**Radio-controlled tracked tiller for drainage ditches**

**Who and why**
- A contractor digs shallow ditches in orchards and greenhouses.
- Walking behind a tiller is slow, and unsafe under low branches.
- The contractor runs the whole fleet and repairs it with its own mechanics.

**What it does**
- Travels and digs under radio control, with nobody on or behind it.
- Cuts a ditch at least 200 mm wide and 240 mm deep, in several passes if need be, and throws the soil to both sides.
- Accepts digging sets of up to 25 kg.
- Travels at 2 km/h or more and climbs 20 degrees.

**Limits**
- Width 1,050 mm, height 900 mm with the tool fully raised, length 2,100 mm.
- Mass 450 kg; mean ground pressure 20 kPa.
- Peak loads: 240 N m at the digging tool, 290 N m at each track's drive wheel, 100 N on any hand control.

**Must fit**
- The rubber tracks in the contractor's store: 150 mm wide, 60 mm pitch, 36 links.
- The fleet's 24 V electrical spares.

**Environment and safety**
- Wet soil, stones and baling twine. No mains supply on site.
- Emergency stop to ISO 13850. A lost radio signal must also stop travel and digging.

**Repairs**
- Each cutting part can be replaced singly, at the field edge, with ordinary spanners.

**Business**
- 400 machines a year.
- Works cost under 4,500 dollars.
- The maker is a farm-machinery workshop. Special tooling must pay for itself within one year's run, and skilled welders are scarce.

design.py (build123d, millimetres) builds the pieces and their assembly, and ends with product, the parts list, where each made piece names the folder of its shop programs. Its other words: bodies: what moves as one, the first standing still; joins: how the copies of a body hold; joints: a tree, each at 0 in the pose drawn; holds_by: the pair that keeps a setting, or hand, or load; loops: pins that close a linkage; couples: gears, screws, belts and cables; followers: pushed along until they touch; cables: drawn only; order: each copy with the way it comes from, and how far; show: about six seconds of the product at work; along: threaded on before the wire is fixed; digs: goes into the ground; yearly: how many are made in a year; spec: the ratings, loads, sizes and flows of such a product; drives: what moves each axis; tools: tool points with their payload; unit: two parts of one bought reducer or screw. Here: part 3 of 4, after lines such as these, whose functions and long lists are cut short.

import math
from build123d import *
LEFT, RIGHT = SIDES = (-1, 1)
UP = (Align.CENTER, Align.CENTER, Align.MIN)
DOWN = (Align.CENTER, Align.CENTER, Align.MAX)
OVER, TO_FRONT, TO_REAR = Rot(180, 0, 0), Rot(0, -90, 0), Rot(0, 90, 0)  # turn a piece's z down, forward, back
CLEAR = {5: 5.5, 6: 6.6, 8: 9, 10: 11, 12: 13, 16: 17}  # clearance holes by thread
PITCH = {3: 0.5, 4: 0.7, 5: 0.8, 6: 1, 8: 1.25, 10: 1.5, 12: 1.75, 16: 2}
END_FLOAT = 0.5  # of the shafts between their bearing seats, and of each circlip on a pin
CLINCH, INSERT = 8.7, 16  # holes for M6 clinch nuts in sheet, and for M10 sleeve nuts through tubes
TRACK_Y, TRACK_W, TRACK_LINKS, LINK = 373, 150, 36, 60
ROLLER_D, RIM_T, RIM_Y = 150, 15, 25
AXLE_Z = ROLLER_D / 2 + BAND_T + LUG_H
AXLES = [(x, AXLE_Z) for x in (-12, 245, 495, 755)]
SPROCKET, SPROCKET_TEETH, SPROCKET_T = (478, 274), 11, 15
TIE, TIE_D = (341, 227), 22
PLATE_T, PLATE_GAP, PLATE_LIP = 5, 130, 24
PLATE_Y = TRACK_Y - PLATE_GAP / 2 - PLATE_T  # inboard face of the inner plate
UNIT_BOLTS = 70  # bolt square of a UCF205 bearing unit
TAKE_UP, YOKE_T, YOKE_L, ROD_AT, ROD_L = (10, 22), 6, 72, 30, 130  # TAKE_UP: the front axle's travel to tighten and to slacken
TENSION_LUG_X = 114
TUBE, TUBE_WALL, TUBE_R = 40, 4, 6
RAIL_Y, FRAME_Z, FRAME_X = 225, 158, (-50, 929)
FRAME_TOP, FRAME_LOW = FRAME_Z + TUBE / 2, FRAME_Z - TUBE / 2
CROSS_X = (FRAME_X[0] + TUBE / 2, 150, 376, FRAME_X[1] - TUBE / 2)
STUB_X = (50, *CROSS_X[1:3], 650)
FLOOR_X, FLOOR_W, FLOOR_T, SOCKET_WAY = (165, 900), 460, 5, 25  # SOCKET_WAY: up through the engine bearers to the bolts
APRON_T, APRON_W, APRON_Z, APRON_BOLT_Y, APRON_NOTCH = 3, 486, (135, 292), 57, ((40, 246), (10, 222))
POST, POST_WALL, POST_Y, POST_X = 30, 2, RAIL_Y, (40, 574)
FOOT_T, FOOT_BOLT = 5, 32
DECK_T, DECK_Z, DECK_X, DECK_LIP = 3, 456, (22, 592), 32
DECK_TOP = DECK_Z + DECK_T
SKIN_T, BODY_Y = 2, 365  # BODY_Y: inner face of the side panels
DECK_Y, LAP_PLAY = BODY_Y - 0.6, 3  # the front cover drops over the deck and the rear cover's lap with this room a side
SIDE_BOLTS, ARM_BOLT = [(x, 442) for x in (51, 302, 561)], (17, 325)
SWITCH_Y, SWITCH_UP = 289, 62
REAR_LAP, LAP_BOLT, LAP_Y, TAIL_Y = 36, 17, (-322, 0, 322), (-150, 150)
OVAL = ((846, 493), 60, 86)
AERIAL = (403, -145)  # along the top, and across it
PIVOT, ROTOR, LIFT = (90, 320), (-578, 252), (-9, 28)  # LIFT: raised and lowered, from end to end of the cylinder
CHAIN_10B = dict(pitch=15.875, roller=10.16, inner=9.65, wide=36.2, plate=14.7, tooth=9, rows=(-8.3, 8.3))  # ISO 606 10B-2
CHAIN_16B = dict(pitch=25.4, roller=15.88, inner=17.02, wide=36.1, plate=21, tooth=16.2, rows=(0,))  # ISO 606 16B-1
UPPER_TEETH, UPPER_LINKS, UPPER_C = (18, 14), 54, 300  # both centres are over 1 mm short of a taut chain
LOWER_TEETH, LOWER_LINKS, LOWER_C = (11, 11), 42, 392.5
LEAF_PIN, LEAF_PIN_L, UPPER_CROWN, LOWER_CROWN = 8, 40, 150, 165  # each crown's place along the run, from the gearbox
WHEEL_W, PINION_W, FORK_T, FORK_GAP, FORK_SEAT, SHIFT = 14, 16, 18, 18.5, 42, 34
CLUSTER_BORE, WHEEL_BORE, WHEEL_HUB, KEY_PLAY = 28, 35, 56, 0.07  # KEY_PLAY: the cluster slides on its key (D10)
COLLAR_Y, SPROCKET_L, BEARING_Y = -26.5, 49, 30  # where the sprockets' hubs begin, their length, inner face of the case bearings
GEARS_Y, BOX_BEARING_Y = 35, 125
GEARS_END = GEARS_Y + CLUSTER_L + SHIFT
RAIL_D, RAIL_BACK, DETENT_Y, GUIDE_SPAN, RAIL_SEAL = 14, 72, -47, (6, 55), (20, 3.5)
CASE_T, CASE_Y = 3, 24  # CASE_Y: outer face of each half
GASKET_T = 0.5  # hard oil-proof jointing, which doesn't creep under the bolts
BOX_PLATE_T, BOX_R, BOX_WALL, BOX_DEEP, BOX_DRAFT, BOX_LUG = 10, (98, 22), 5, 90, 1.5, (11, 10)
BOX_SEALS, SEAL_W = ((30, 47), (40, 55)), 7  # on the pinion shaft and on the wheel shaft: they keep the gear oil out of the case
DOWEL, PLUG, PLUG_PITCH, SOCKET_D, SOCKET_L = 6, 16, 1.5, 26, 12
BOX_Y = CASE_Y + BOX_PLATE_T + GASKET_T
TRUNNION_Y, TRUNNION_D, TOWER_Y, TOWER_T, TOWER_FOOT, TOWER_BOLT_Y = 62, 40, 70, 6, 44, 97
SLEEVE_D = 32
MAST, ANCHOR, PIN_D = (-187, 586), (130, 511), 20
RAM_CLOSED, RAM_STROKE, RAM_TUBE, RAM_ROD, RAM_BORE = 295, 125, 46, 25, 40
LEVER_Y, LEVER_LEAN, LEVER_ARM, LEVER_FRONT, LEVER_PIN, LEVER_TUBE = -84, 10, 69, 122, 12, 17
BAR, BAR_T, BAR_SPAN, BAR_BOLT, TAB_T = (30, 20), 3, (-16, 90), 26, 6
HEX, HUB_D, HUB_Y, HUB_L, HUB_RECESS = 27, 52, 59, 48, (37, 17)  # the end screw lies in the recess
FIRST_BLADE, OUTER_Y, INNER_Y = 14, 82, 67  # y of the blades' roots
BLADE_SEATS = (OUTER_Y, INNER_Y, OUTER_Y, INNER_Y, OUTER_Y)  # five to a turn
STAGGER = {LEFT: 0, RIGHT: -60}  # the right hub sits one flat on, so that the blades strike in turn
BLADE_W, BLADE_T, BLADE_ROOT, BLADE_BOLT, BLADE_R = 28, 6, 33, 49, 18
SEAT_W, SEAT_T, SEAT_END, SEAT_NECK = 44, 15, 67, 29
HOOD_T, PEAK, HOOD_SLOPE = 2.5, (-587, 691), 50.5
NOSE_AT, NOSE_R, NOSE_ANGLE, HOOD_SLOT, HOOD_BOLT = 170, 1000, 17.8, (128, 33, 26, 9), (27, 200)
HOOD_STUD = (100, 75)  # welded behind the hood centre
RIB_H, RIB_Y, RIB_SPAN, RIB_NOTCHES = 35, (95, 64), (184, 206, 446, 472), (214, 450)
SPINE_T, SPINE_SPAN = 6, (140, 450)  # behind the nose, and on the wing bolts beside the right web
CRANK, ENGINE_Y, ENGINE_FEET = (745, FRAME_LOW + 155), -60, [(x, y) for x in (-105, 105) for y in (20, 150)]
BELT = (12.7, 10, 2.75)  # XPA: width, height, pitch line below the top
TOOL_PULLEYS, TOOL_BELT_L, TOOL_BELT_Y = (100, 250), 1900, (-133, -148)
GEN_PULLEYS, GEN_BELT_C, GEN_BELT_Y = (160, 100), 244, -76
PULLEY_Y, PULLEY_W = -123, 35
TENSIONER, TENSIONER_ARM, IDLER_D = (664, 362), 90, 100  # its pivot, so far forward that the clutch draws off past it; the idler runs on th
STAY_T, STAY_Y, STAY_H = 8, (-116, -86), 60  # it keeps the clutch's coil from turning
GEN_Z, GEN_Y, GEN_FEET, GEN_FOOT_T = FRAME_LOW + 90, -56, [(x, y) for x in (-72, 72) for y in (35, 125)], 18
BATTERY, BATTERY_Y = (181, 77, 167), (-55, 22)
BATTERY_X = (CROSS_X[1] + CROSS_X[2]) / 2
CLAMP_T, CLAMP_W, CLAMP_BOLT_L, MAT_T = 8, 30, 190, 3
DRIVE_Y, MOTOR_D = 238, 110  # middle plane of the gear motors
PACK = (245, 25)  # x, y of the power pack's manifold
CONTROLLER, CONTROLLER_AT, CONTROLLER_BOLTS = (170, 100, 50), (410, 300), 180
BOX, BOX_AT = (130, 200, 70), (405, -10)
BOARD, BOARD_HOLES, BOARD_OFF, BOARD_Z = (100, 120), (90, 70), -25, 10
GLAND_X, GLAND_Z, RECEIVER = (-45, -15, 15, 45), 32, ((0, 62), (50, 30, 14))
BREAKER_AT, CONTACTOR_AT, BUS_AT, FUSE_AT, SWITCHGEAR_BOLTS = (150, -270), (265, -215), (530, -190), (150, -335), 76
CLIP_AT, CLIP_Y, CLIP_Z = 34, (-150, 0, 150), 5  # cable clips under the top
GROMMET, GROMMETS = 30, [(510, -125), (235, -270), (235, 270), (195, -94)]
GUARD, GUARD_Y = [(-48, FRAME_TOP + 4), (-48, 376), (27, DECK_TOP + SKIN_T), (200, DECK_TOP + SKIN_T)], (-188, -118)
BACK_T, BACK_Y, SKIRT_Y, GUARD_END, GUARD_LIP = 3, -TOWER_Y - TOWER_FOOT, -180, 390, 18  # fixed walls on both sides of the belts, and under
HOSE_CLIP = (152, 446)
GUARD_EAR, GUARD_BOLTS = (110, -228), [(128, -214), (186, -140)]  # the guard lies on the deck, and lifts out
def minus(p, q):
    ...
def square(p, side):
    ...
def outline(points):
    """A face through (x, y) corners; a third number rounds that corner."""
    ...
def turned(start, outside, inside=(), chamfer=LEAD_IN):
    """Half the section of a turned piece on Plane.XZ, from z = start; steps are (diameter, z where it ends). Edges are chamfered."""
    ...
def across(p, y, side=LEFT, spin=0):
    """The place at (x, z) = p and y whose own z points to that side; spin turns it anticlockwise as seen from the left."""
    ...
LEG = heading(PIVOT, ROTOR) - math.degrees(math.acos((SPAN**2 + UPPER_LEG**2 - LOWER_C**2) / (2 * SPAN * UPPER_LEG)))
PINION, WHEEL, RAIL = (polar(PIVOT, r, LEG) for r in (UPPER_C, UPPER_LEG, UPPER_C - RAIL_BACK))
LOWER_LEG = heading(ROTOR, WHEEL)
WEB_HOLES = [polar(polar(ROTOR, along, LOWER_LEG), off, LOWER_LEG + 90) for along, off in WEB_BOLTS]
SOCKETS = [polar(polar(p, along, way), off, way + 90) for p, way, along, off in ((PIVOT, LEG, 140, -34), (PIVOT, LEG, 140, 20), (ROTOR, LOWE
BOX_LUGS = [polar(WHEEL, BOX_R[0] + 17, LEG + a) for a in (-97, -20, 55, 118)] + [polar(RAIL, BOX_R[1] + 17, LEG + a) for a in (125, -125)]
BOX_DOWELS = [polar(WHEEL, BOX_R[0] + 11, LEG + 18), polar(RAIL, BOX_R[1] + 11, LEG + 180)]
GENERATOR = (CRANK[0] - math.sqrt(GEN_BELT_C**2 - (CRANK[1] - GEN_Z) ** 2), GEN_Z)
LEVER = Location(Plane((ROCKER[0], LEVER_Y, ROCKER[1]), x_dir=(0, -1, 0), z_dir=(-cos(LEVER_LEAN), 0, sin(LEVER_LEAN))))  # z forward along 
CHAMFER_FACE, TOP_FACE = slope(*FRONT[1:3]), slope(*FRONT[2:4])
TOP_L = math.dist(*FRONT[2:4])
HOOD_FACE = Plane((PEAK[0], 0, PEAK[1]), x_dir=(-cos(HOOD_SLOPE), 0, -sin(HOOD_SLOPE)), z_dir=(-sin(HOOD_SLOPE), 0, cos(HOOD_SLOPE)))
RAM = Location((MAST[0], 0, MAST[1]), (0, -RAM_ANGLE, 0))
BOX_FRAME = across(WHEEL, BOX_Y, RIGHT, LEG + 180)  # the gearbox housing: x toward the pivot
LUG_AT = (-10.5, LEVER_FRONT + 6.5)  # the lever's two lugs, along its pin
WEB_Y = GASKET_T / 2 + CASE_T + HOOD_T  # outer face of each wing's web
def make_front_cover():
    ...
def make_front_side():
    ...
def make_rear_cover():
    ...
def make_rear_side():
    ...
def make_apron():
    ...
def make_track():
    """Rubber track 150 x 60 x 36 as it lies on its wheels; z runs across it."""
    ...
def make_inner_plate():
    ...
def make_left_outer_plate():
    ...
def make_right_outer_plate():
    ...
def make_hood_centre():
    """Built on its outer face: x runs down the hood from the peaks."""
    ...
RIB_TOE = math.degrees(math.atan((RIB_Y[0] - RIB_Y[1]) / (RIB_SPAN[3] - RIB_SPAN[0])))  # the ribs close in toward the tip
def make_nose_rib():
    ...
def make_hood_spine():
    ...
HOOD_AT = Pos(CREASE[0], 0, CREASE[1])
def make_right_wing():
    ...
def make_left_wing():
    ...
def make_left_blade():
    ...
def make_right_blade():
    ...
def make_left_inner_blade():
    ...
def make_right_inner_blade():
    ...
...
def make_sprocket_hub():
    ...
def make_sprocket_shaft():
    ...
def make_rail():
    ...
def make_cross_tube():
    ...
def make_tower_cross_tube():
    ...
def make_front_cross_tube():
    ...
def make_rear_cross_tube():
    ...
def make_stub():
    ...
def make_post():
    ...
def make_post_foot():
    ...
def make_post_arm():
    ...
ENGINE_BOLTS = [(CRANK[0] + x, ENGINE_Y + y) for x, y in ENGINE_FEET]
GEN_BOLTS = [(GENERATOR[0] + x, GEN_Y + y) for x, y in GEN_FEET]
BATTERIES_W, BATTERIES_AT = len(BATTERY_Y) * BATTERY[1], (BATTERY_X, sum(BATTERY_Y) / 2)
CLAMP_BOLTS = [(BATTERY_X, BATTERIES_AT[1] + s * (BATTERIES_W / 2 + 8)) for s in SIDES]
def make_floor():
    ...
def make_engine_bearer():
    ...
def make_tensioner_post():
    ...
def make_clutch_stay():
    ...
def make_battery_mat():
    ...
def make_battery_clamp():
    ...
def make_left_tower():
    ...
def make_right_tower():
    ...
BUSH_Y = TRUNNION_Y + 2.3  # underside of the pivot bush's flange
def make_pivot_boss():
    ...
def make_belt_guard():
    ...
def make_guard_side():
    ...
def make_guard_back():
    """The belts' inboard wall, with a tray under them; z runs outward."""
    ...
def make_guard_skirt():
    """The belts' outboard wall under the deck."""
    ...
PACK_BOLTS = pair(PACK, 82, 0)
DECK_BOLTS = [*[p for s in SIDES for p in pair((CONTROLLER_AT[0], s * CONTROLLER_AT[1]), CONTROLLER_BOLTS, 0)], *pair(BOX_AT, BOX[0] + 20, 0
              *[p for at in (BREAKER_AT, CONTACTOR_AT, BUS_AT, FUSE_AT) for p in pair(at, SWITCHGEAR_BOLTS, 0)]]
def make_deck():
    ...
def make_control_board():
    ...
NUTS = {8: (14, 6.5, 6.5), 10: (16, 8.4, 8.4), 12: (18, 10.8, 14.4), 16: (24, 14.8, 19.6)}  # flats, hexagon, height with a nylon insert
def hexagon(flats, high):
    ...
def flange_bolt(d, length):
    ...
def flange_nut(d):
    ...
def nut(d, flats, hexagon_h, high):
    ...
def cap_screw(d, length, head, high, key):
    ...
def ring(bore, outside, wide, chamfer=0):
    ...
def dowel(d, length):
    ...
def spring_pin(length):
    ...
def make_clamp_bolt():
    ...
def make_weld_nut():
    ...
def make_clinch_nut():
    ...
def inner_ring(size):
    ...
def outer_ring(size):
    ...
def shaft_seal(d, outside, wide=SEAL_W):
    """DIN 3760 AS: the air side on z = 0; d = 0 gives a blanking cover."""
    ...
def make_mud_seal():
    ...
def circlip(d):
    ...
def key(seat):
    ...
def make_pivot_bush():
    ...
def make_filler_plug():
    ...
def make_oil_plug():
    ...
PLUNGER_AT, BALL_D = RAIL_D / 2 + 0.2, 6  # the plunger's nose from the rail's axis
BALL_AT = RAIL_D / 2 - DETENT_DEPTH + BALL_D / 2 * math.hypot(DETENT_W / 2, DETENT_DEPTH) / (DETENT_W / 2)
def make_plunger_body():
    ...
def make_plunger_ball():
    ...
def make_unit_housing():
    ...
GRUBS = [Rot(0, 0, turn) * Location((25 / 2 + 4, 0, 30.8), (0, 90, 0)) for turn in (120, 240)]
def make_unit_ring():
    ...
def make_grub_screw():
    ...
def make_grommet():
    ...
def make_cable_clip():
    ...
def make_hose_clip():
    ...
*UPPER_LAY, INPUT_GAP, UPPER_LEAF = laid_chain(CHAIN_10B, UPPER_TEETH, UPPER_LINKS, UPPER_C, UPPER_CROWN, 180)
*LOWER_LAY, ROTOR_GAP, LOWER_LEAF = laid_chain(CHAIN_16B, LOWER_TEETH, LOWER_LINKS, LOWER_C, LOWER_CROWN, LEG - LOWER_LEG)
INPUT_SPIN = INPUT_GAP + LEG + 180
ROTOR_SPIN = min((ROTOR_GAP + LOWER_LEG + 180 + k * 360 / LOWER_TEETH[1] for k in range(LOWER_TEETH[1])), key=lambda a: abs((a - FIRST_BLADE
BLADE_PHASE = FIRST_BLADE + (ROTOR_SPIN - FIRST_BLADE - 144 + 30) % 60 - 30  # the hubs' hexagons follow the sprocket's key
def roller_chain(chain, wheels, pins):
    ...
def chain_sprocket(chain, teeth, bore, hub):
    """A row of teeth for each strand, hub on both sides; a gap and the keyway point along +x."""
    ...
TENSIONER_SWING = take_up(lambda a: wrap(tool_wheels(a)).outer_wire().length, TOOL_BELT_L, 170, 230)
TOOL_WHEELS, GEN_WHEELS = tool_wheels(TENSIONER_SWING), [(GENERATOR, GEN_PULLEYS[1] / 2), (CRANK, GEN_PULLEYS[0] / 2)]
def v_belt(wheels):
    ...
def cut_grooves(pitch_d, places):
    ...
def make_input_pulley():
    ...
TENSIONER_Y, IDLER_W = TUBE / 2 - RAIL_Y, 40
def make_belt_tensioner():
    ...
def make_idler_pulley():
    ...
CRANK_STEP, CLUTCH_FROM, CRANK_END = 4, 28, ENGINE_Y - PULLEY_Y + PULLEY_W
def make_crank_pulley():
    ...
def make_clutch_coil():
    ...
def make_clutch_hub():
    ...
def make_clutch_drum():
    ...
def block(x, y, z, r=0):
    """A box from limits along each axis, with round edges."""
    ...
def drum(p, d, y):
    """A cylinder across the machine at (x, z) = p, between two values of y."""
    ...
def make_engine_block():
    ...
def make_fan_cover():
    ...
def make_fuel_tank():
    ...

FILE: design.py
def make_silencer():
    tail = minus(OVAL[0], CRANK)
    with BuildPart() as silencer:  # with the air cleaner beside it; the tail pipe points at the side panel's oval
        add([drum((125, 165), 100, (-80, 130)), drum(tail, 32, (-BODY_Y - ENGINE_Y + 8, -80)), block((55, 100), (70, 110), (168, 174)), block((75, 165), (130, 235), (150, 215), 14)])
        add(drum(tail, 28, (-BODY_Y - ENGINE_Y, -60)), mode=Mode.SUBTRACT)
        add([make_engine_block(), make_fan_cover()], mode=Mode.SUBTRACT)
    return silencer.part


def make_starter():
    with BuildPart() as starter:  # with its solenoid, and the actuators of throttle and fuel valve above it
        add([drum((-128, 72), 76, (40, 180)), drum((-160, 118), 44, (90, 180)), block((-150, -90), (130, 178), (100, 165), 5)])
        add(make_engine_block(), mode=Mode.SUBTRACT)
    return starter.part


def make_crankshaft():
    with BuildPart() as crank:  # 25 mm shaft with its 8 mm key; webs and flywheel
        revolve(turned(-245, [(250, -190), (35, -130), (150, -105), (35, -75), (150, -50), (35, CRANK_STEP), (25, CRANK_END - 1)], chamfer=0.5), Axis.Z)
        add(block((8, 15.5), (-4, 4), (CRANK_STEP + 2, CRANK_END - 6)))
        with Locations((0, 0, CRANK_END - 1)):
            end_hole(10, -1)
    return crank.part


def make_generator():
    foot = FRAME_LOW - GEN_Z
    with BuildPart() as generator:
        add([drum((0, 0), 150, (0, 180)), block((-86, 86), (20, 160), (foot, foot + GEN_FOOT_T)), block((-45, 45), (25, 155), (foot, -50)), block((-30, 30), (110, 170), (60, 92), 4)])
        with Locations([(x, y, foot + GEN_FOOT_T) for x, y in GEN_FEET]):
            Hole(8 / 2, GEN_FOOT_T)  # M8, bolted from under the floor
        for y in (0, 180):
            with Locations(Plane.XZ.offset(-y)), PolarLocations(55, 12):
                Box(24, 10, 8, mode=Mode.SUBTRACT)
        add([drum((0, 0), 96, (20, 160)), drum((0, 0), 17.1, (0, 172))], mode=Mode.SUBTRACT)
    return generator.part


def make_generator_rotor():
    with BuildPart() as rotor:  # with its pulley
        revolve(turned(-170, [(17, -155), (95, -25), (17, 10), (GEN_PULLEYS[1] + 2 * BELT[2], 30), (24, 38)]), Axis.Z)
        cut_grooves(GEN_PULLEYS[1], [GEN_Y - GEN_BELT_Y])
    return rotor.part


def along_x(d, x):
    return Solid.make_cylinder(d / 2, x[1] - x[0], Plane.YZ.offset(x[0]))


# The gear motor's parts: z is the output's axis, outward; the motor points along -x.
REDUCER_FACE = PLATE_Y - DRIVE_Y


def make_reducer_case():
    with BuildPart() as case:
        add(block((-98, 66), (-66, 66), (-52, 52), 10))
        Cylinder(63, REDUCER_FACE, align=UP)
        with Locations([(x, s * 66, 0) for x in range(-70, 50, 20) for s in SIDES]):
            Box(10, 8, 80, mode=Mode.SUBTRACT)  # cooling ribs
        with Locations([(*p, REDUCER_FACE) for p in square((0, 0), UNIT_BOLTS)]):
            Hole(10 / 2, 20)
        Cylinder(55, 70, mode=Mode.SUBTRACT)
        Cylinder(40.1 / 2, 200, mode=Mode.SUBTRACT)
        add(along_x(24.1, (-98, -50)), mode=Mode.SUBTRACT)
    return case.part


def make_reducer_wheel():
    with BuildPart() as wheel:
        revolve(turned(-57, [(40, 13), (108, 32), (40, REDUCER_FACE + 1)], [(25, REDUCER_FACE + 1)]), Axis.Z)
        cut_hub_keyway(25)
    return wheel.part


def plug(d, length):
    """A sealed, keyed plug in its socket, along z."""
    with BuildPart() as part:
        revolve(turned(-8, [(d - 3, 4), (d, length / 2), (d - 2, length)]), Axis.Z)
    return part.part


MOTOR_PLUG, BRAKE_PLUG = (-228, MOTOR_D / 2, 24, 26), (-278, 50, 14, 22)  # x, radius at the socket's foot, size, length


def top_plug(x, r, d, length):
    return Location((x, r, 0), (-90, 0, 0)) * plug(d, length)


def make_motor_stator():
    with BuildPart() as stator:
        add([along_x(MOTOR_D, (-255, -108)), block((-108, -98), (-55, 55), (-52, 52))])
        with Locations(Plane.YZ.offset(-182)), PolarLocations(MOTOR_D / 2, 18, 10):
            Box(8, 7, 120, mode=Mode.SUBTRACT)
        add(top_plug(*MOTOR_PLUG))
        add([along_x(61, (-235, -125)), along_x(15.1, (-255, -98))], mode=Mode.SUBTRACT)
    return stator.part


def make_motor_rotor():
    with BuildPart() as rotor:  # with the brake's disc and the gearbox's pinion
        add([along_x(15, (-285, -90)), along_x(60, (-230, -130)), along_x(24, (-96, -30)), along_x(76, (-268, -262))])
    return rotor.part


def make_motor_brake():
    with BuildPart() as brake:
        add([along_x(100, (-300, -255)), top_plug(*BRAKE_PLUG)])
        add([along_x(78, (-268.3, -261.7)), along_x(16, (-288, -255))], mode=Mode.SUBTRACT)
    return brake.part


# ---------------------------------------------------------------- bought: hydraulics and electrics

def ram_eye(x, way, wide):
    with BuildPart() as eye:
        add(drum((x, 0), 40, (-wide / 2, wide / 2)))
        with Locations((x + way * 13, 0, 0)):
            Box(26, 25, 30)
        add(drum((x, 0), PIN_D + 0.2, (-wide, wide)), mode=Mode.SUBTRACT)
    return eye.part


def make_ram_barrel():
    front = RAM_CLOSED - 36
    with BuildPart() as barrel:  # the base pin at the origin, the rod along +x
        add(along_x(RAM_TUBE, (24, front)))
        chamfer(barrel.edges().filter_by(GeomType.CIRCLE), 2)
        add([along_x(RAM_BORE, (62, 62 + 32 + RAM_STROKE)), along_x(RAM_ROD + 0.1, (62, front))], mode=Mode.SUBTRACT)
        add(ram_eye(0, 1, 2 * CASE_Y - 2))
    return barrel.part


def make_ram_rod():
    with BuildPart() as rod:
        add([along_x(RAM_BORE - 0.1, (62, 94)), along_x(RAM_ROD, (62, RAM_CLOSED - 22)), ram_eye(RAM_CLOSED, -1, 25)])
    return rod.part


VALVE = ((58, 124), (-17, 17), (15, 48))


def make_holding_valve():
    with BuildPart() as valve:
        add(block(*VALVE))
        fillet(valve.edges().group_by(Axis.Z)[-1], 4)
        with Locations([Location((x, 0, 35), (0, way * 90, 30)) for x, way in zip(VALVE[0], SIDES)]):
            add(hexagon(17, 10))
        add(along_x(RAM_TUBE, (0, RAM_CLOSED)), mode=Mode.SUBTRACT)
    return valve.part


PACK_Z, PORTS = 68, [Location((-30, -25, 14), (90, 0, 0)), Location((-50, 10, 98), (0, -90, 0))]  # G1/4


def make_power_pack():
    with BuildPart() as pack:
        add(drum((0, PACK_Z), 80, (-175, -25)))  # motor
        chamfer(pack.edges().group_by(Axis.Y)[0], 6)
        add(drum((0, PACK_Z), 120, (25, 175)))  # tank
        fillet(pack.edges().group_by(Axis.Y)[-1], 14)
        with Locations((0, 130, PACK_Z + 50)):
            Cylinder(14, 24, align=UP)
        add([block((-50, 50), (-25, 25), (0, 118)), drum((48, PACK_Z + 20), 36, (-150, -95))])  # manifold with the gear pump; starting relay
        add([block((-20, 20), (-62, 62), (131, 155), 4), block((-18, 18), (-22, 22), (118, 135))])  # 4/3 solenoid valve
        with Locations(PORTS):
            add(hexagon(19, 12))
        with Locations([minus(p, PACK) for p in PACK_BOLTS]):
            Cylinder(8 / 2, 18, align=UP, mode=Mode.SUBTRACT)
    return pack.part


TERMINAL_X, TERMINAL_H = 75, 10
POST_TOPS = [Pos(s * TERMINAL_X, 0, BATTERY[2] + TERMINAL_H) for s in SIDES]


def make_battery():
    with BuildPart() as battery:  # plus is the post toward -x
        Box(*BATTERY, align=UP)
        fillet(battery.edges().filter_by(Axis.X).group_by(Axis.Z)[-1], 4)
        with Locations([(s * TERMINAL_X, 0, BATTERY[2]) for s in SIDES]):
            Box(12, 14, TERMINAL_H, align=UP)
        with Locations(POST_TOPS):
            Hole(5 / 2, 9)
    return battery.part


def battery_fuse(turns):
    with BuildPart() as fuse:  # its tab lies on the post, and carries a fuse at each of those angles
        for turn in turns:
            add([Rot(0, 0, turn) * part for part in (block((-6, 16), (-6, 6), (0, 2)), block((14, 44), (-12, 12), (-6, 16), 2))])
        Cylinder(CLEAR[5] / 2, 4, mode=Mode.SUBTRACT)
    return fuse.part


def footed(size, bolts):
    """A unit of that size on a foot with two holes along x."""
    with BuildPart() as unit:
        Box(*size, align=UP)
        fillet(unit.edges().filter_by(Axis.Z), 4)
        Box(bolts + 18, 26, 5, align=UP)
        with Locations([(s * bolts / 2, 0, 5) for s in SIDES]):
            Hole(CLEAR[6] / 2, 5)
    return unit.part


CONTROLLER_Z, CONTROLLER_PLUG_L, CONTROLLER_PLUG_Y = 30, 16, 34
CONTROLLER_PLUGS = [(-1, 0, 24), *[(end, s * CONTROLLER_PLUG_Y, 16) for end in SIDES for s in SIDES]]  # face, y, size: motor, plus and brake in front; signal and minus behind


def make_motor_controller():
    length, wide, high = CONTROLLER
    with BuildPart() as controller:
        add(footed((length - 40, wide, high), CONTROLLER_BOLTS))
        with Locations((0, 0, high)), GridLocations(0, 11, 1, 8):
            Box(length, 7, 14, mode=Mode.SUBTRACT)
        for end, y, d in CONTROLLER_PLUGS:
            add(Pos(end * (length / 2 - 20), y, CONTROLLER_Z) * Rot(0, end * 90, 0) * plug(d, CONTROLLER_PLUG_L))
    return controller.part


STUD_X, STUD_FOOT, STUD_L, LUGS_H = 16, 45, 20, 7.5  # three lugs and a nut have room on each stud

BUS_ROWS = (-STUD_X, STUD_X)


def studs(rows=(0,)):
    return [Pos(s * STUD_X, y, STUD_FOOT) for y in rows for s in SIDES]


def switchgear(wide, rows=(0,)):
    with BuildPart() as unit:  # M8 studs on top, each with its nut
        add(footed((54, wide, 40), SWITCHGEAR_BOLTS))
        with Locations(studs(rows)):
            Cylinder(8, 6, align=DOWN)
            Cylinder(4, STUD_L, align=UP)
            add(Pos(0, 0, LUGS_H) * hexagon(13, 6.5))
    return unit.part


def make_stud_cap():
    with BuildPart() as cap:  # pushed onto the stud, and down over its nut
        revolve(turned(LUGS_H + 2, [(22, STUD_L + 2.5)], [(16, LUGS_H + 7), (7.6, STUD_L), (0, STUD_L + 2.5)], 1), Axis.Z)
    return cap.part


def make_breaker():
    with BuildPart() as breaker:
        add([switchgear(60), block((-14, 14), (16, 24), (40, 50), 2)])
    return breaker.part


LID_SCREWS, BOX_WALL_T = (BOX[0] - 14, BOX[1] - 14), 3


def make_control_box():
    length, wide, high = BOX
    with BuildPart() as box:  # with eight M16 glands
        add(footed(BOX, length + 20))
        with Locations([Location((x, s * wide / 2, GLAND_Z), (-90 * s, 0, 0)) for x in GLAND_X for s in SIDES]):
            add(hexagon(19, 18))
        with Locations((0, 0, BOX_WALL_T)):
            Box(length - 2 * BOX_WALL_T, wide - 2 * BOX_WALL_T, high, align=UP, mode=Mode.SUBTRACT)
        for x in GLAND_X:
            add(drum((x, GLAND_Z), 7, (-wide, wide)), mode=Mode.SUBTRACT)
        with GridLocations(*LID_SCREWS, 2, 2):
            Cylinder(5.5, high, align=UP)
        with Locations((0, 0, high)), GridLocations(*LID_SCREWS, 2, 2):
            Hole(4 / 2, 14)
        with Locations((0, BOARD_OFF)), GridLocations(*BOARD_HOLES, 2, 2):
            Cylinder(4, BOARD_Z, align=UP)
        with Locations((0, BOARD_OFF, BOARD_Z)), GridLocations(*BOARD_HOLES, 2, 2):
            Hole(3 / 2, 7)
    return box.part


def make_box_lid():
    with BuildPart() as lid:
        Box(*BOX[:2], 4, align=UP)
        fillet(lid.edges().filter_by(Axis.Z), 4)
        with Locations((0, 0, 4)), GridLocations(*LID_SCREWS, 2, 2):
            Hole(4.5 / 2, 4)
    return lid.part


def make_receiver():
    with BuildPart() as receiver:
        Box(*RECEIVER[1], align=UP)
        fillet(receiver.edges().filter_by(Axis.Z), 3)
    return receiver.part


AERIAL_STUD = 14


def make_aerial():
    with BuildPart() as aerial:  # the panel's face is z = 0; its SMA socket is under the stud
        revolve(turned(-AERIAL_STUD - 10, [(8, -AERIAL_STUD), (12, 0), (22, 5), (10, 30)], chamfer=1), Axis.Z)
    return aerial.part


def panel_body(collar):
    with BuildPart() as body:  # the panel's face is z = 0
        revolve(turned(-16, [(22, 0), (30, collar)], [(19, collar)], 1), Axis.Z)
        add(block((10, 12.8), (-1.5, 1.5), (-SKIN_T + 0.2, 0)))
    return body.part


CONTACTS_L = 58


def make_panel_contacts():
    with BuildPart() as contacts:  # with the ring nut, and a two-way plug that a hand reaches through the bay
        revolve(turned(-18, [(29, -SKIN_T)], [(0, -16), (22, -SKIN_T)], 0), Axis.Z)
        add([block((-19, 19), (-12, 12), (-45, -18), 2), block((-15, 15), (-7, 7), (-CONTACTS_L, -40), 2)])
    return contacts.part


def make_lock_barrel():
    with BuildPart() as barrel:
        revolve(turned(-16, [(18.8, 11)]), Axis.Z)
    return barrel.part


def make_key():
    with BuildPart() as part:
        with BuildSketch(Plane.YZ):
            add(outline([(-5, 11), (5, 11), (14, 20, 4), (14, 42, 8), (-14, 42, 8), (-14, 20, 4)]))
            with Locations((0, 35)):
                Circle(3, mode=Mode.SUBTRACT)
        extrude(amount=3, both=True)
    return part.part


STOP_TRAVEL = 5


def make_stop_head():
    with BuildPart() as head:
        revolve(turned(STOP_TRAVEL - 16, [(18.8, 14 + STOP_TRAVEL), (40, 39)], chamfer=0), Axis.Z)
        fillet(head.edges().group_by(Axis.Z)[-1], 8)
    return head.part


# ---------------------------------------------------------------- places

O = (0, 0)
PLATE_FACES = [(s * (TRACK_Y + o * (PLATE_GAP / 2 + PLATE_T)), s * o) for s in SIDES for o in SIDES]  # y, and the way out of the unit
ROLLERS = [(p, s * TRACK_Y) for s in SIDES for p in AXLES]
ROLLER_ENDS = [across(p, y, way) for p, y in ROLLERS for way in SIDES]
AXLE_WASHERS = [across(p, *face) for face in PLATE_FACES for p in AXLES[1:]]
AXLE_NUTS = [across(p, *face) * Pos(0, 0, YOKE_T if p == AXLES[0] else 3) for face in PLATE_FACES for p in AXLES]
RODS = [Pos(0, y + way * (YOKE_T + 5), AXLE_Z) for y, way in PLATE_FACES]
SPROCKET_SHAFTS = [across(SPROCKET, 0, s, 90) for s in SIDES]
GEAR_MOTORS = [across(SPROCKET, s * DRIVE_Y, s) for s in SIDES]
MOTORS = [across(SPROCKET, s * DRIVE_Y) for s in SIDES]  # both with their plugs on top
UNITS = [across(SPROCKET, s * (TRACK_Y + PLATE_GAP / 2), -s) for s in SIDES]
UNIT_HOLES = [unit * Pos(*p) for unit in UNITS for p in square(O, UNIT_BOLTS)]
POSTS = [Location((x, s * POST_Y, FRAME_TOP), turn) for x, turn in zip(POST_X, (0, 180)) for s in SIDES]
TOWER_BOLTS = [Pos(x, s * TOWER_BOLT_Y, FRAME_TOP) for s in SIDES for x in CROSS_X[:2]]
FOOT_BOLTS = [post * Pos(-FOOT_BOLT, 0) for post in POSTS]
APRON_BOLTS = [Pos(FRAME_X[0], s * APRON_BOLT_Y, FRAME_Z) * TO_FRONT for s in SIDES]
TAIL_BOLTS = [Pos(FRAME_X[1], y, FRAME_Z) * TO_REAR for y in TAIL_Y]
BATTERIES = [Location((BATTERY_X, y, FRAME_LOW + MAT_T), turn) for y, turn in zip(BATTERY_Y, (0, 180))]
TWIN_FUSE = BATTERIES[0] * POST_TOPS[0]
TERMINAL_SCREWS = [TWIN_FUSE * Pos(0, 0, 2), BATTERIES[1] * POST_TOPS[0], *[battery * POST_TOPS[1] for battery in BATTERIES]]
ENGINE, CRANKSHAFT = Pos(CRANK[0], ENGINE_Y, CRANK[1]), across(CRANK, ENGINE_Y)
INPUT, ROTOR_SHAFT = across(PIVOT, 0, RIGHT, INPUT_SPIN), across(ROTOR, 0, RIGHT, ROTOR_SPIN)
GEAR_SHAFTS = [across(PINION, 0, RIGHT, LEG), across(WHEEL, 0, RIGHT, LEG + 180)]
PULLEY = across(PIVOT, PULLEY_Y, LEFT, INPUT_SPIN)
SHAFT_ENDS = [*[shaft * Pos(0, 0, SHAFT_END - 1) * OVER for shaft in SPROCKET_SHAFTS], PULLEY * Pos(0, 0, PULLEY_W), CRANKSHAFT * Pos(0, 0, CRANK_END)]
CASE_BEARINGS, ROTOR_BEARINGS = ([across(p, s * BEARING_Y, s) for s in SIDES] for p in (PIVOT, ROTOR))
CUP_BEARINGS = [across(p, -BEARING_Y) for p in (PINION, WHEEL)]
CHAINS = [across(PINION, 0, LEFT, LEG + 180), across(WHEEL, 0, LEFT, LOWER_LEG + 180)]
LEAVES = [CHAINS[0] * UPPER_LEAF * Rot(0, 180, 0), CHAINS[1] * LOWER_LEAF]  # each eye lies where its chain comes from
PLUG_SEATS = [*[BOX_FRAME * Pos(*p, BOX_TOP) for p in BOX_PLUGS], *[across(p, CASE_Y - CASE_T + SOCKET_L, RIGHT) for p in SOCKETS]]
TENSIONER_AT = across(TENSIONER, TENSIONER_Y, RIGHT, TENSIONER_SWING)
SEATS = [across(ROTOR, s * y, s, BLADE_PHASE + STAGGER[s] + k * 360 / len(BLADE_SEATS)) for s in SIDES for k, y in enumerate(BLADE_SEATS)]
HUB_ENDS = [across(ROTOR, s * (HUB_Y + HUB_L - HUB_RECESS[1]), s) for s in SIDES]
OUTER_SEATS, INNER_SEATS = ([seat for seat in SEATS if round(abs(seat.position.Y)) == y] for y in (OUTER_Y, INNER_Y))
SHIFT_RAIL, GUIDE = across(RAIL, 0, RIGHT, 180 - LEVER_LEAN), across(RAIL, 0, LEFT, LEG + 90)
CROSS_PINS = [SHIFT_RAIL * Rot(0, 0, turn) * Pos(0, 0, z) * TO_REAR for z, turn in RAIL_PINS]
PLUNGER = GUIDE * Pos(0, 0, -DETENT_Y) * TO_REAR
LEVER_MIDDLE, LEVER_ROD_AT = LEVER * Pos(0, 0, LUG_AT[0] + LEVER_GRIP / 2), LEVER * Pos(0, *ROD_START)
RAM_OUT = math.dist(MAST, ANCHOR) - RAM_CLOSED
HOOD_BOLTS, HOOD_STUDS = ([HOOD_FACE.location * Pos(x, -s * y) for s in SIDES] for x, y in (HOOD_BOLT, HOOD_STUD))
LAP_BOLTS = [TOP_FACE.location * Pos(TOP_L - LAP_BOLT, y) for y in LAP_Y]
KEY_SWITCH, STOP_BUTTON = (CHAMFER_FACE.location * Pos(SWITCH_UP, s * SWITCH_Y) for s in SIDES)
CLIPS = [TOP_FACE.location * Pos(CLIP_AT, y, -SKIN_T) * OVER for y in CLIP_Y]
PACK_AT, CONTROL_BOX = Pos(*PACK, DECK_TOP), Pos(*BOX_AT, DECK_TOP)
BOARD_AT = CONTROL_BOX * Pos(0, BOARD_OFF, BOARD_Z)
STUDS = [Pos(*p, DECK_TOP) * stud for p, rows in ((BREAKER_AT, (0,)), (CONTACTOR_AT, (0,)), (BUS_AT, BUS_ROWS)) for stud in studs(rows)]
HOSE_CLIP_AT, AERIAL_AT = across(HOSE_CLIP, BACK_Y, RIGHT, 130), TOP_FACE.location * Pos(*AERIAL)


def at(places, part, then=Pos()):
    return [place * then * part for place in places]


def up(z):
    return Pos(0, 0, z)


if __name__ == "__main__":
    m6x12, m8x16, m8x20 = (flange_bolt(*size) for size in ((6, 12), (8, 16), (8, 20)))
    m10x20, m10x30, m10x35 = (flange_bolt(10, length) for length in (20, 30, 35))
    m8_nut, m10_nut, inner_6204, outer_6204 = flange_nut(8), flange_nut(10), inner_ring("6204"), outer_ring("6204")
    assembly = Compound(children=[
        # frame
        *at([Pos(FRAME_X[0], s * RAIL_Y, FRAME_Z) for s in SIDES], make_rail()),  # Rail
        Pos(CROSS_X[0], 0, FRAME_Z) * make_front_cross_tube(),  # Front cross tube-1
        Pos(CROSS_X[1], 0, FRAME_Z) * make_tower_cross_tube(),  # Tower cross tube-1
        Pos(CROSS_X[2], 0, FRAME_Z) * make_cross_tube(),  # Cross tube-1
        *at([*TOWER_BOLTS, *FOOT_BOLTS, *APRON_BOLTS, *TAIL_BOLTS, TENSIONER_AT], ring(10, INSERT, TUBE), up(-TUBE)),  # Sleeve nut
        Pos(CROSS_X[3], 0, FRAME_Z) * make_rear_cross_tube(),  # Rear cross tube-1
        *at([across((x, FRAME_Z), s * (RAIL_Y + TUBE / 2), s) for s in SIDES for x in STUB_X], make_stub()),  # Stub
        up(FRAME_LOW - FLOOR_T) * make_floor(),  # Floor-1
        *at([Pos(x, 0, FRAME_LOW - FLOOR_T - TUBE / 2) for x, _ in ENGINE_BOLTS[::2]], make_engine_bearer()),  # Engine bearer
        Pos(TENSIONER[0], -RAIL_Y, FRAME_TOP) * make_tensioner_post(),  # Tensioner post-1
        Pos(CRANK[0], STAY_Y[0], FRAME_LOW) * make_clutch_stay(),  # Clutch stay-1
        *at([across(O, y) for y in (-PLATE_Y, PLATE_Y + PLATE_T)], make_inner_plate()),  # Inner plate
        across(O, -TOWER_Y) * make_left_tower(),  # Left tower-1
        across(O, TOWER_Y) * make_right_tower(),  # Right tower-1
        *at([across(PIVOT, 0, s) for s in SIDES], make_pivot_boss()),  # Pivot boss
        *at([across(PIVOT, s * BUSH_Y, s) for s in SIDES], make_pivot_bush()),  # Pivot bush
        *at(TOWER_BOLTS, m10x20, up(TOWER_T)),  # Tower bolt
        Location(Plane.YZ.offset(FRAME_X[0] - APRON_T)) * make_apron(),  # Apron-1
        *at(APRON_BOLTS, m10x20, up(APRON_T)),  # Apron bolt
        # track units
        *at([across(O, s * TRACK_Y) for s in SIDES], make_track()),  # Track
        across(O, -TRACK_Y - PLATE_GAP / 2) * make_left_outer_plate(),  # Left outer plate-1
        across(O, TRACK_Y + PLATE_GAP / 2) * make_right_outer_plate(),  # Right outer plate-1
        *at(ROLLER_ENDS[::2], make_roller_hub()),  # Roller hub
        *at(ROLLER_ENDS, make_roller_rim(), up(RIM_Y)),  # Roller rim
        *at(ROLLER_ENDS, inner_6204, up(SEAT_FROM)),  # Roller inner ring
        *at(ROLLER_ENDS, outer_6204, up(SEAT_FROM)),  # Roller outer ring
        *at(ROLLER_ENDS[::2], make_axle()),  # Axle
        *at(ROLLER_ENDS, make_axle_spacer()),  # Axle spacer
        *at(ROLLER_ENDS, shaft_seal(SPACER_D, 47), up(ROLLER_HALF - 0.5) * OVER),  # Roller seal
        *at(AXLE_WASHERS, ring(17, 30, 3)),  # Axle washer
        *at(AXLE_NUTS, nut(16, *NUTS[16])),  # Axle nut
        *at([across(TIE, s * TRACK_Y) for s in SIDES], make_tie()),  # Tie
        *at([across(TIE, *face) for face in PLATE_FACES], ring(13, 24, 2.5)),  # Tie washer
        *at([across(TIE, *face) for face in PLATE_FACES], nut(12, *NUTS[12]), up(2.5)),  # Tie nut
        *at([across(AXLES[0], *face) for face in PLATE_FACES], make_tension_yoke()),  # Tension yoke
        *at(RODS, make_tension_rod(), Pos(AXLES[0][0] + ROD_AT, 0) * TO_REAR),  # Tension rod
        *at([Location(Plane((TENSION_LUG_X, y, AXLE_Z), (0, 0, -way), (1, 0, 0))) for y, way in PLATE_FACES], make_tension_lug()),  # Tension lug
        *at([rod * Pos(TENSION_LUG_X + x, 0) * turn for rod in RODS for x, turn in ((0, TO_FRONT), (6, TO_REAR))], nut(10, *NUTS[10])),  # Tension nut
        *at(SPROCKET_SHAFTS, make_track_sprocket(), up(TRACK_Y)),  # Track sprocket
        *at(SPROCKET_SHAFTS, make_sprocket_hub(), up(TRACK_Y)),  # Sprocket hub
        *at(SPROCKET_SHAFTS, make_sprocket_shaft()),  # Sprocket shaft
        *at(SPROCKET_SHAFTS, key(SPROCKET_SHAFT_KEYS[0]), key_place(*SPROCKET_SHAFT_KEYS[0][:2])),  # Drive key
        *at(SPROCKET_SHAFTS, key(SPROCKET_SHAFT_KEYS[1]), key_place(*SPROCKET_SHAFT_KEYS[1][:2])),  # Hub key
        *at(UNITS, make_unit_housing()),  # Flange bearing
        *at(UNITS, make_unit_ring()),  # Flange bearing ring
        *at([unit * grub for unit in UNITS for grub in GRUBS], make_grub_screw()),  # Grub screw
        *at(UNIT_HOLES, m10x35, up(-PLATE_T) * OVER),  # Bearing bolt
        *at(UNIT_HOLES, m10_nut, up(14)),  # Bearing nut
        *at(GEAR_MOTORS, make_reducer_case()),  # Reducer case
        *at(SPROCKET_SHAFTS, make_reducer_wheel(), up(DRIVE_Y)),  # Reducer wheel
        *at(MOTORS, make_motor_stator()),  # Motor stator
        *at(GEAR_MOTORS, make_motor_rotor()),  # Motor rotor
        *at(MOTORS, make_motor_brake()),  # Motor brake
        *at([motor * Pos(*p, REDUCER_FACE + PLATE_T) for motor in GEAR_MOTORS for p in square(O, UNIT_BOLTS)], m10x20),  # Reducer bolt
        # engine bay
        ENGINE * make_engine_block(),  # Engine block-1
        ENGINE * make_fan_cover(),  # Fan cover-1
        ENGINE * make_fuel_tank(),  # Fuel tank-1
        ENGINE * make_silencer(),  # Silencer-1
        ENGINE * make_starter(),  # Starter-1
        CRANKSHAFT * make_crankshaft(),  # Crankshaft-1
        *at([Pos(*p, FRAME_LOW - FLOOR_T - TUBE_WALL) for p in ENGINE_BOLTS], m10x35, OVER),  # Engine bolt
        *at([Pos(*p, FRAME_LOW + 14) for p in ENGINE_BOLTS], m10_nut),  # Engine nut
        CRANKSHAFT * make_crank_pulley(),  # Crank pulley-1
        CRANKSHAFT * make_clutch_coil(),  # Clutch coil-1
        CRANKSHAFT * make_clutch_hub(),  # Clutch hub-1
        CRANKSHAFT * make_clutch_drum(),  # Clutch drum-1
        PULLEY * make_input_pulley(),  # Input pulley-1
        *at(SHAFT_ENDS, ring(10.5, 40, 3)),  # End washer
        *at(SHAFT_ENDS, cap_screw(10, 25, 16, 10, 8), up(3)),  # End screw
        *at([across(O, y) for y in TOOL_BELT_Y], v_belt(TOOL_WHEELS)),  # Tool belt
        TENSIONER_AT * make_belt_tensioner(),  # Belt tensioner-1
        TENSIONER_AT * Pos(TENSIONER_ARM, 0) * make_idler_pulley(),  # Idler pulley-1
        TENSIONER_AT * up(30) * flange_bolt(10, 50),  # Tensioner bolt-1
        across(O, GEN_BELT_Y) * v_belt(GEN_WHEELS),  # Generator belt-1
        Pos(GENERATOR[0], GEN_Y, GEN_Z) * make_generator(),  # Generator-1
        across(GENERATOR, GEN_Y) * make_generator_rotor(),  # Generator rotor-1
        *at([Pos(*p, FRAME_LOW - FLOOR_T) for p in GEN_BOLTS], m8x20, OVER),  # Generator bolt
        *at(BATTERIES, make_battery()),  # Drive battery
        TWIN_FUSE * battery_fuse((0, 90)),  # Twin fuse-1
        *at(TERMINAL_SCREWS, cap_screw(5, 8, 8.5, 5, 4)),  # Terminal screw
        Pos(*BATTERIES_AT, FRAME_LOW) * make_battery_mat(),  # Battery mat-1
        Pos(*BATTERIES_AT, FRAME_LOW + MAT_T + BATTERY[2]) * make_battery_clamp(),  # Battery clamp-1
        *at([Pos(*p, FRAME_LOW - FLOOR_T) for p in CLAMP_BOLTS], make_clamp_bolt(), OVER),  # Clamp bolt
        # chain case
        across(O, 0) * make_left_case_half(),  # Left case half-1
        across(O, 0) * make_right_case_half(),  # Right case half-1
        across(O, GASKET_T / 2) * make_case_gasket(),  # Case gasket-1
        *at([across(p, -GASKET_T / 2 - CASE_T) for p in CASE_BOLTS], m8x16),  # Case bolt
        *at([across(p, GASKET_T / 2 + CASE_T, RIGHT) for p in CASE_BOLTS], make_weld_nut()),  # Case nut
        *at([across(p, -4, RIGHT) for p in CASE_DOWELS], dowel(DOWEL, 10)),  # Case dowel
        *at([across(p, 0, RIGHT) for p in SOCKETS], make_plug_socket()),  # Plug socket
        *at([across(PIVOT, 0, s) for s in SIDES], make_trunnion()),  # Trunnion
        *at([across(ROTOR, 0, s) for s in SIDES], make_rotor_boss()),  # Rotor boss
        *at([across(p, 0) for p in (PINION, WHEEL)], make_bearing_cup()),  # Bearing cup
        across(O, -CASE_Y) * make_mast_cheek(),  # Mast cheek-1
        *at(CASE_BEARINGS, inner_ring("6205")),  # Case inner ring
        *at(CASE_BEARINGS, outer_ring("6205")),  # Case outer ring
        *at(CUP_BEARINGS, inner_ring("6206")),  # Cup inner ring
        *at(CUP_BEARINGS, outer_ring("6206")),  # Cup outer ring
        *at(ROTOR_BEARINGS, inner_ring("6007")),  # Rotor inner ring
        *at(ROTOR_BEARINGS, outer_ring("6007")),  # Rotor outer ring
        across(PIVOT, -INPUT_SEAL_Y, RIGHT) * shaft_seal(SLEEVE_D, 45),  # Input seal-1
        across(PIVOT, INPUT_SEAL_Y) * shaft_seal(0, 45),  # Sealing cap-1
        *at([across(ROTOR, s * MUD_SEAL_Y, s) for s in SIDES], make_mud_seal()),  # Rotor seal
        INPUT * make_input_shaft(),  # Input shaft-1
        INPUT * make_input_sleeve(),  # Input sleeve-1
        GEAR_SHAFTS[0] * make_pinion_shaft(),  # Pinion shaft-1
        GEAR_SHAFTS[1] * make_gear_shaft(),  # Gear shaft-1
        ROTOR_SHAFT * make_rotor_shaft(),  # Rotor shaft-1
        INPUT * key_place(*INPUT_SHAFT_KEYS[1][:2]) * key(INPUT_SHAFT_KEYS[1]),  # Pulley key-1
        *at([INPUT, GEAR_SHAFTS[0]], key(SPROCKET_KEY), key_place(*SPROCKET_KEY[:2])),  # Sprocket key
        *at([ROTOR_SHAFT, GEAR_SHAFTS[1]], key(BIG_SPROCKET_KEY), key_place(*BIG_SPROCKET_KEY[:2])),  # Rotor key
        INPUT * chain_sprocket(CHAIN_10B, UPPER_TEETH[1], 30, 47),  # Input sprocket-1
        GEAR_SHAFTS[0] * chain_sprocket(CHAIN_10B, UPPER_TEETH[0], 30, 52),  # Upper sprocket-1
        GEAR_SHAFTS[1] * chain_sprocket(CHAIN_16B, LOWER_TEETH[0], 40, 59),  # Lower sprocket-1
        ROTOR_SHAFT * chain_sprocket(CHAIN_16B, LOWER_TEETH[1], 40, 59),  # Rotor sprocket-1
        *at([INPUT, GEAR_SHAFTS[0]], circlip(30), up(HUB_END)),  # Sprocket circlip
        *at([ROTOR_SHAFT, GEAR_SHAFTS[1]], circlip(40), up(HUB_END)),  # Rotor circlip
        CHAINS[0] * roller_chain(CHAIN_10B, *UPPER_LAY),  # Upper chain-1
        CHAINS[1] * roller_chain(CHAIN_16B, *LOWER_LAY),  # Lower chain-1
        *at(LEAVES, make_chain_tensioner()),  # Chain tensioner
        *at([across((p.X, p.Z), CASE_T - CASE_Y, RIGHT) for p in [(leaf * Pos(*pin)).position for leaf in LEAVES for pin in LEAF_PINS]], dowel(LEAF_PIN, LEAF_PIN_L)),  # Tensioner pin
        # gearbox
        across(O, CASE_Y + BOX_PLATE_T) * make_gearbox_plate(),  # Gearbox plate-1
        across(O, BOX_Y) * make_gearbox_gasket(),  # Gearbox gasket-1
        BOX_FRAME * make_gearbox_housing(),  # Gearbox housing-1
        *at([across(p, BOX_Y + BOX_LUG[1], RIGHT) for p in BOX_LUGS], m8x20),  # Housing bolt
        *at([across(p, CASE_Y, RIGHT) for p in BOX_DOWELS], dowel(DOWEL, 20)),  # Housing dowel
        *at(PLUG_SEATS, ring(PLUG + 0.2, 20, 1.5)),  # Plug ring
        PLUG_SEATS[0] * up(1.5) * make_filler_plug(),  # Filler plug-1
        *at(PLUG_SEATS[1:], make_oil_plug(), up(1.5)),  # Oil plug
        GEAR_SHAFTS[0] * up(CASE_Y + BOX_PLATE_T - SEAL_W) * shaft_seal(*BOX_SEALS[0]),  # Pinion seal-1
        GEAR_SHAFTS[1] * up(CASE_Y + BOX_PLATE_T - SEAL_W) * shaft_seal(*BOX_SEALS[1]),  # Wheel seal-1
        *at(GEAR_SHAFTS, inner_6204, up(BOX_BEARING_Y)),  # Gearbox inner ring
        *at(GEAR_SHAFTS, outer_6204, up(BOX_BEARING_Y)),  # Gearbox outer ring
        GEAR_SHAFTS[0] * key_place(*PINION_SHAFT_KEYS[1][:2]) * key(PINION_SHAFT_KEYS[1]),  # Gear key-1
        GEAR_SHAFTS[1] * key_place(*GEAR_SHAFT_KEYS[1][:2]) * key(GEAR_SHAFT_KEYS[1]),  # Wheel key-1
        GEAR_SHAFTS[0] * up(GEARS_END) * circlip(CLUSTER_BORE),  # Gear circlip-1
        GEAR_SHAFTS[1] * up(GEARS_END) * circlip(WHEEL_BORE),  # Wheel circlip-1
        GEAR_SHAFTS[0] * up(GEARS_Y) * make_cluster_gear(),  # Cluster gear-1
        GEAR_SHAFTS[1] * up(GEARS_Y) * make_high_gear(),  # High gear-1
        GEAR_SHAFTS[1] * up(GEARS_END) * OVER * make_low_gear(),  # Low gear-1
        GUIDE * make_rail_guide(),  # Rail guide-1
        *at([GUIDE * up(GUIDE_SPAN[0]), across(RAIL, CASE_Y + BOX_PLATE_T)], ring(RAIL_D, RAIL_SEAL[0] + 0.2, 3), up(0.5)),  # Rail seal
        SHIFT_RAIL * make_shift_rail(),  # Shift rail-1
        across(RAIL, FORK_Y - FORK_T / 2, RIGHT, LEG) * make_shift_fork(),  # Shift fork-1
        CROSS_PINS[0] * up(20 - RAIL_D / 2) * spring_pin(20),  # Rail pin-1
        CROSS_PINS[1] * up(14) * spring_pin(28),  # Fork pin-1
        PLUNGER * up(PLUNGER_AT) * make_plunger_body(),  # Plunger-1
        PLUNGER * up(BALL_AT) * make_plunger_ball(),  # Plunger ball-1
        *at([LEVER * up(z) for z in LUG_AT], make_lever_lug()),  # Lever lug
        LEVER_MIDDLE * make_lever_pin(),  # Lever pin-1
        *at([LEVER_MIDDLE, LEVER_MIDDLE * OVER], circlip(LEVER_PIN), up(LEVER_GRIP / 2 + END_FLOAT)),  # Lever circlip
        LEVER * make_lever_tube(),  # Lever tube-1
        LEVER * up(RAIL_D / 2 + 0.5) * Rot(0, 0, LEVER_SWING / 2 - 90) * make_lever_arm(),  # Lever arm-1
        LEVER * up(LEVER_FRONT - BAR_T - TAB_T) * make_lever_tab(),  # Lever tab-1

        LEVER * up(LEVER_FRONT) * make_lever_bar(),  # Lever bar-1
        LEVER * Pos(0, BAR_BOLT, LEVER_FRONT) * m6x12,  # Lever bolt-1
        LEVER_ROD_AT * make_lever_rod(),  # Lever rod-1
        LEVER_ROD_AT * ROD_TIP * make_grip(),  # Grip-1
        # lift cylinder
        RAM * make_ram_barrel(),  # Cylinder barrel-1
        RAM * Pos(RAM_OUT, 0) * make_ram_rod(),  # Cylinder rod-1
        RAM * make_holding_valve(),  # Holding valve-1
        across(MAST, 0) * make_mast_pin(),  # Mast pin-1
        across(ANCHOR, 0) * make_anchor_pin(),  # Anchor pin-1
        *at([across(ANCHOR, 0, s) for s in SIDES], make_anchor_sleeve()),  # Anchor sleeve
        *at([across(p, s * (grip / 2 + END_FLOAT), s) for p, grip in ((MAST, MAST_GRIP), (ANCHOR, ANCHOR_GRIP)) for s in SIDES], circlip(PIN_D)),  # Pin circlip
        # rotor and hood
        *at([across(ROTOR, s * HUB_Y, s, ROTOR_SPIN) for s in SIDES], make_rotor_hub()),  # Rotor hub
        *at(SEATS, make_blade_seat()),  # Blade seat
        *at(OUTER_SEATS[:3], make_left_blade()),  # Left blade
        *at(OUTER_SEATS[3:], make_right_blade()),  # Right blade
        *at(INNER_SEATS[:2], make_left_inner_blade()),  # Left inner blade
        *at(INNER_SEATS[2:], make_right_inner_blade()),  # Right inner blade
        *at(SEATS, m10x30, Pos(BLADE_BOLT, 0, SEAT_T)),  # Blade bolt
        *at(SEATS, m10_nut, Pos(BLADE_BOLT, 0) * OVER),  # Blade nut
        *at(HUB_ENDS, ring(13, 35, 5)),  # Hub washer
        *at(HUB_ENDS, cap_screw(12, 25, 18, 12, 10), up(5)),  # Hub screw
        HOOD_AT * make_left_wing(),  # Left wing-1
        HOOD_AT * make_right_wing(),  # Right wing-1
        *at([across(p, -WEB_Y) for p in WEB_HOLES], m10x30),  # Wing bolt
        *at([across(p, WEB_Y + SPINE_T, RIGHT) for p in WEB_HOLES], m10_nut),  # Wing nut
        HOOD_FACE.location * make_hood_centre(),  # Hood centre-1
        across(O, WEB_Y + SPINE_T) * make_hood_spine(),  # Hood spine-1
        *at([HOOD_FACE.location * Location((RIB_SPAN[0], s * RIB_Y[0], 0), (90, -s * RIB_TOE, 0)) for s in SIDES], make_nose_rib()),  # Nose rib
        *at(HOOD_BOLTS, m8x16),  # Hood bolt
        *at(HOOD_STUDS, dowel(8, 15), up(-HOOD_T) * OVER),  # Hood stud
        *at(HOOD_BOLTS + HOOD_STUDS, m8_nut, up(-2 * HOOD_T) * OVER),  # Hood nut
        # deck
        up(DECK_Z) * make_deck(),  # Deck-1
        *at(POSTS, make_post(), up(FOOT_T)),  # Post
        *at(POSTS, make_post_foot()),  # Post foot
        *at(FOOT_BOLTS, m10x20, up(FOOT_T)),  # Foot bolt
        *at([up(ARM_BOLT[1]) * OVER, up(ARM_BOLT[1])], make_post_arm()),  # Post arm
        *at([Pos(*p, DECK_Z) for p in GROMMETS], make_grommet()),  # Grommet
        PACK_AT * make_power_pack(),  # Power pack-1
        *at([Pos(*p, DECK_Z) for p in PACK_BOLTS], m8x16, OVER),  # Pack bolt
        *at([Pos(CONTROLLER_AT[0], s * CONTROLLER_AT[1], DECK_TOP) for s in SIDES], make_motor_controller()),  # Motor controller
        Pos(*BREAKER_AT, DECK_TOP) * make_breaker(),  # Circuit breaker-1
        Pos(*CONTACTOR_AT, DECK_TOP) * switchgear(50),  # Contactor-1
        Pos(*BUS_AT, DECK_TOP) * switchgear(60, BUS_ROWS),  # Minus busbar-1
        *at(STUDS, make_stud_cap()),  # Stud cap
        Pos(*FUSE_AT, DECK_TOP) * footed((54, 26, 24), SWITCHGEAR_BOLTS),  # Control fuse-1
        CONTROL_BOX * make_control_box(),  # Control box-1
        *at([Pos(*p, DECK_TOP + 5) for p in DECK_BOLTS], m6x12),  # Deck bolt
        *at([Pos(*p, DECK_Z) for p in DECK_BOLTS + GUARD_BOLTS], make_clinch_nut(), OVER),  # Deck nut
        make_belt_guard(),  # Belt guard-1
        across(O, GUARD_Y[0] + SKIN_T) * make_guard_side(),  # Guard side-1
        across(O, BACK_Y) * make_guard_back(),  # Guard back-1
        up(DECK_Z) * make_guard_skirt(),  # Guard skirt-1
        HOSE_CLIP_AT * make_hose_clip(),  # Hose clip-1
        HOSE_CLIP_AT * up(2) * m6x12,  # Clip bolt-1
        HOSE_CLIP_AT * up(-BACK_T) * OVER * make_clinch_nut(),  # Clip nut-1
        *at([Pos(*p, GUARD[-1][1]) for p in GUARD_BOLTS], m6x12),  # Guard bolt
        BOARD_AT * make_control_board(),  # Control board-1
        *at([BOARD_AT * p for p in GridLocations(*BOARD_HOLES, 2, 2)], cap_screw(3, 8, 5.5, 3, 2.5), up(1.6)),  # Board screw
        CONTROL_BOX * Pos(*RECEIVER[0], BOX_WALL_T) * make_receiver(),  # Radio receiver-1
        CONTROL_BOX * up(BOX[2]) * make_box_lid(),  # Box lid-1
        *at([CONTROL_BOX * p for p in GridLocations(*LID_SCREWS, 2, 2)], cap_screw(4, 12, 7, 4, 3), up(BOX[2] + 4)),  # Lid screw
        # body
        make_front_cover(),  # Front cover-1
        *at([across(O, y) for y in (-BODY_Y, BODY_Y + SKIN_T)], make_front_side()),  # Front side
        make_rear_cover(),  # Rear cover-1
        *at([across(O, y) for y in (-BODY_Y, BODY_Y + SKIN_T)], make_rear_side()),  # Rear side
        *at([across(p, s * (BODY_Y + SKIN_T), s) for s in SIDES for p in (*SIDE_BOLTS, ARM_BOLT)], m6x12),  # Side bolt
        *at([across(p, s * (DECK_Y - DECK_T), -s) for s in SIDES for p in (*SIDE_BOLTS, ARM_BOLT)], make_clinch_nut()),  # Side nut
        *at(LAP_BOLTS, m6x12),  # Lap bolt
        *at(LAP_BOLTS, make_clinch_nut(), up(-2 * SKIN_T) * OVER),  # Lap nut
        *at(TAIL_BOLTS, m10x20, up(SKIN_T)),  # Tail bolt
        *at(CLIPS, make_cable_clip()),  # Cable clip
        AERIAL_AT * make_aerial(),  # Aerial-1
        AERIAL_AT * up(-SKIN_T) * OVER * nut(12, 17, 4, 4),  # Aerial nut-1
        KEY_SWITCH * panel_body(11),  # Key switch-1
        KEY_SWITCH * make_lock_barrel(),  # Lock barrel-1
        KEY_SWITCH * make_key(),  # Key-1
        KEY_SWITCH * make_panel_contacts(),  # Key contacts-1
        STOP_BUTTON * panel_body(14),  # Stop button-1
        STOP_BUTTON * make_stop_head(),  # Stop head-1
        STOP_BUTTON * make_panel_contacts(),  # Stop contacts-1
    ])


# ---------------------------------------------------------------- product

S235, S355, DC01, C45, ALLOY, GEAR_STEEL = "mild steel S235", "structural steel S355", "steel DC01", "steel C45", "alloy steel 42CrMo4", "case-hardening steel 16MnCr5"
WEAR_STEEL = "wear steel 450 HB"
GREY, BLACK, ZINC, BRIGHT = "#3c3d41 paint", "black paint", "zinc steel", "steel"
YELLOW = "#c8b060 paint"
MADE = [
    (DC01, GREY, "Front cover, Front side, Rear cover, Rear side"),
    (S355, GREY, "Hood centre, Nose rib, Hood spine, Left wing, Right wing"),
    (S235, GREY, "Deck, Post, Post foot, Post arm, Guard skirt"),
    (S235, BLACK, "Rail, Front cross tube, Tower cross tube, Cross tube, Rear cross tube, Stub, Floor, Left outer plate, Right outer plate, Tension lug"),
    (S235, BLACK, "Engine bearer, Tensioner post, Clutch stay, Apron, Belt guard, Guard side, Guard back, Battery clamp, Mast cheek, Gearbox plate, Lever lug"),
    (S355, BLACK, "Inner plate, Left tower, Right tower, Lever tube, Lever arm, Lever tab"),
    (S355, BLACK, "Pivot boss, Roller hub, Roller rim, Sprocket hub, Trunnion, Rotor boss, Bearing cup, Rail guide, Plug socket, Rotor hub, Blade seat"),
    (WEAR_STEEL, BLACK, "Track sprocket"),
    (DC01, BLACK, "Left case half, Right case half"),
    (S235, ZINC, "Axle spacer, Tie, Tension yoke, Tension rod, Anchor sleeve"),
    (C45, ZINC, "Axle, Lever pin"),
    (ALLOY, ZINC, "Mast pin, Anchor pin"),
    (S355, YELLOW, "Lever bar, Lever rod"),
    (C45, BRIGHT, "Shift rail, Shift fork"),
    (ALLOY, BRIGHT, "Input shaft, Input sleeve, Pinion shaft, Gear shaft, Rotor shaft, Sprocket shaft"),
    (ALLOY, BLACK, "Left blade, Right blade, Left inner blade, Right inner blade"),
    ("spring steel", BRIGHT, "Chain tensioner"),
    (GEAR_STEEL, BRIGHT, "Cluster gear, High gear, Low gear"),
    ("cast iron", BLACK, "Gearbox housing"),
    ("card", "card", "Case gasket, Gearbox gasket"),  # oil-proof fibre jointing
    ("rubber NBR", "black rubber", "Battery mat"),
    ("FR4", "green plastic", "Control board"),
]


def thread(d, start, end, male=True, pitch=None):
    return {"male": male, "d": d, "pitch": pitch or PITCH[d], "from": list(start), "to": list(end)}


def tapped(d, places, depth):
    """Threads that run from each place down its z."""
    return [thread(d, p.position, (p * up(-depth)).position, False) for p in places]


def outside(d, *spans):
    return [thread(d, (0, 0, a), (0, 0, b)) for a, b in spans]


THREADS = {
    "Axle": outside(16, *[(s * AXLE_HALF, s * (PLATE_GAP / 2 + 4)) for s in SIDES]),
    "Tie": outside(12, *[(s * TIE_HALF, s * (PLATE_GAP / 2 + 4)) for s in SIDES]),
    "Tension rod": outside(10, (ROD_L, YOKE_L - ROD_AT + 2)),
}


def unit(name, material, finish, grams, **more):
    return {"bought": name, "material": material, "finish": finish, "grams": grams, **more}


def steel(name, grams, finish=BRIGHT, **more):
    return unit(name, "steel", finish, grams, **more)


def bolt(d, length):
    grams = round((0.0062 * length + 0.018 * d) * d * d)
    return steel(f"serrated hex flange bolt M{d} x {length}, class 8.8, yellow zinc plated, DIN 6921", grams, YELLOW, threads=outside(d, (-length, -PITCH[d])))
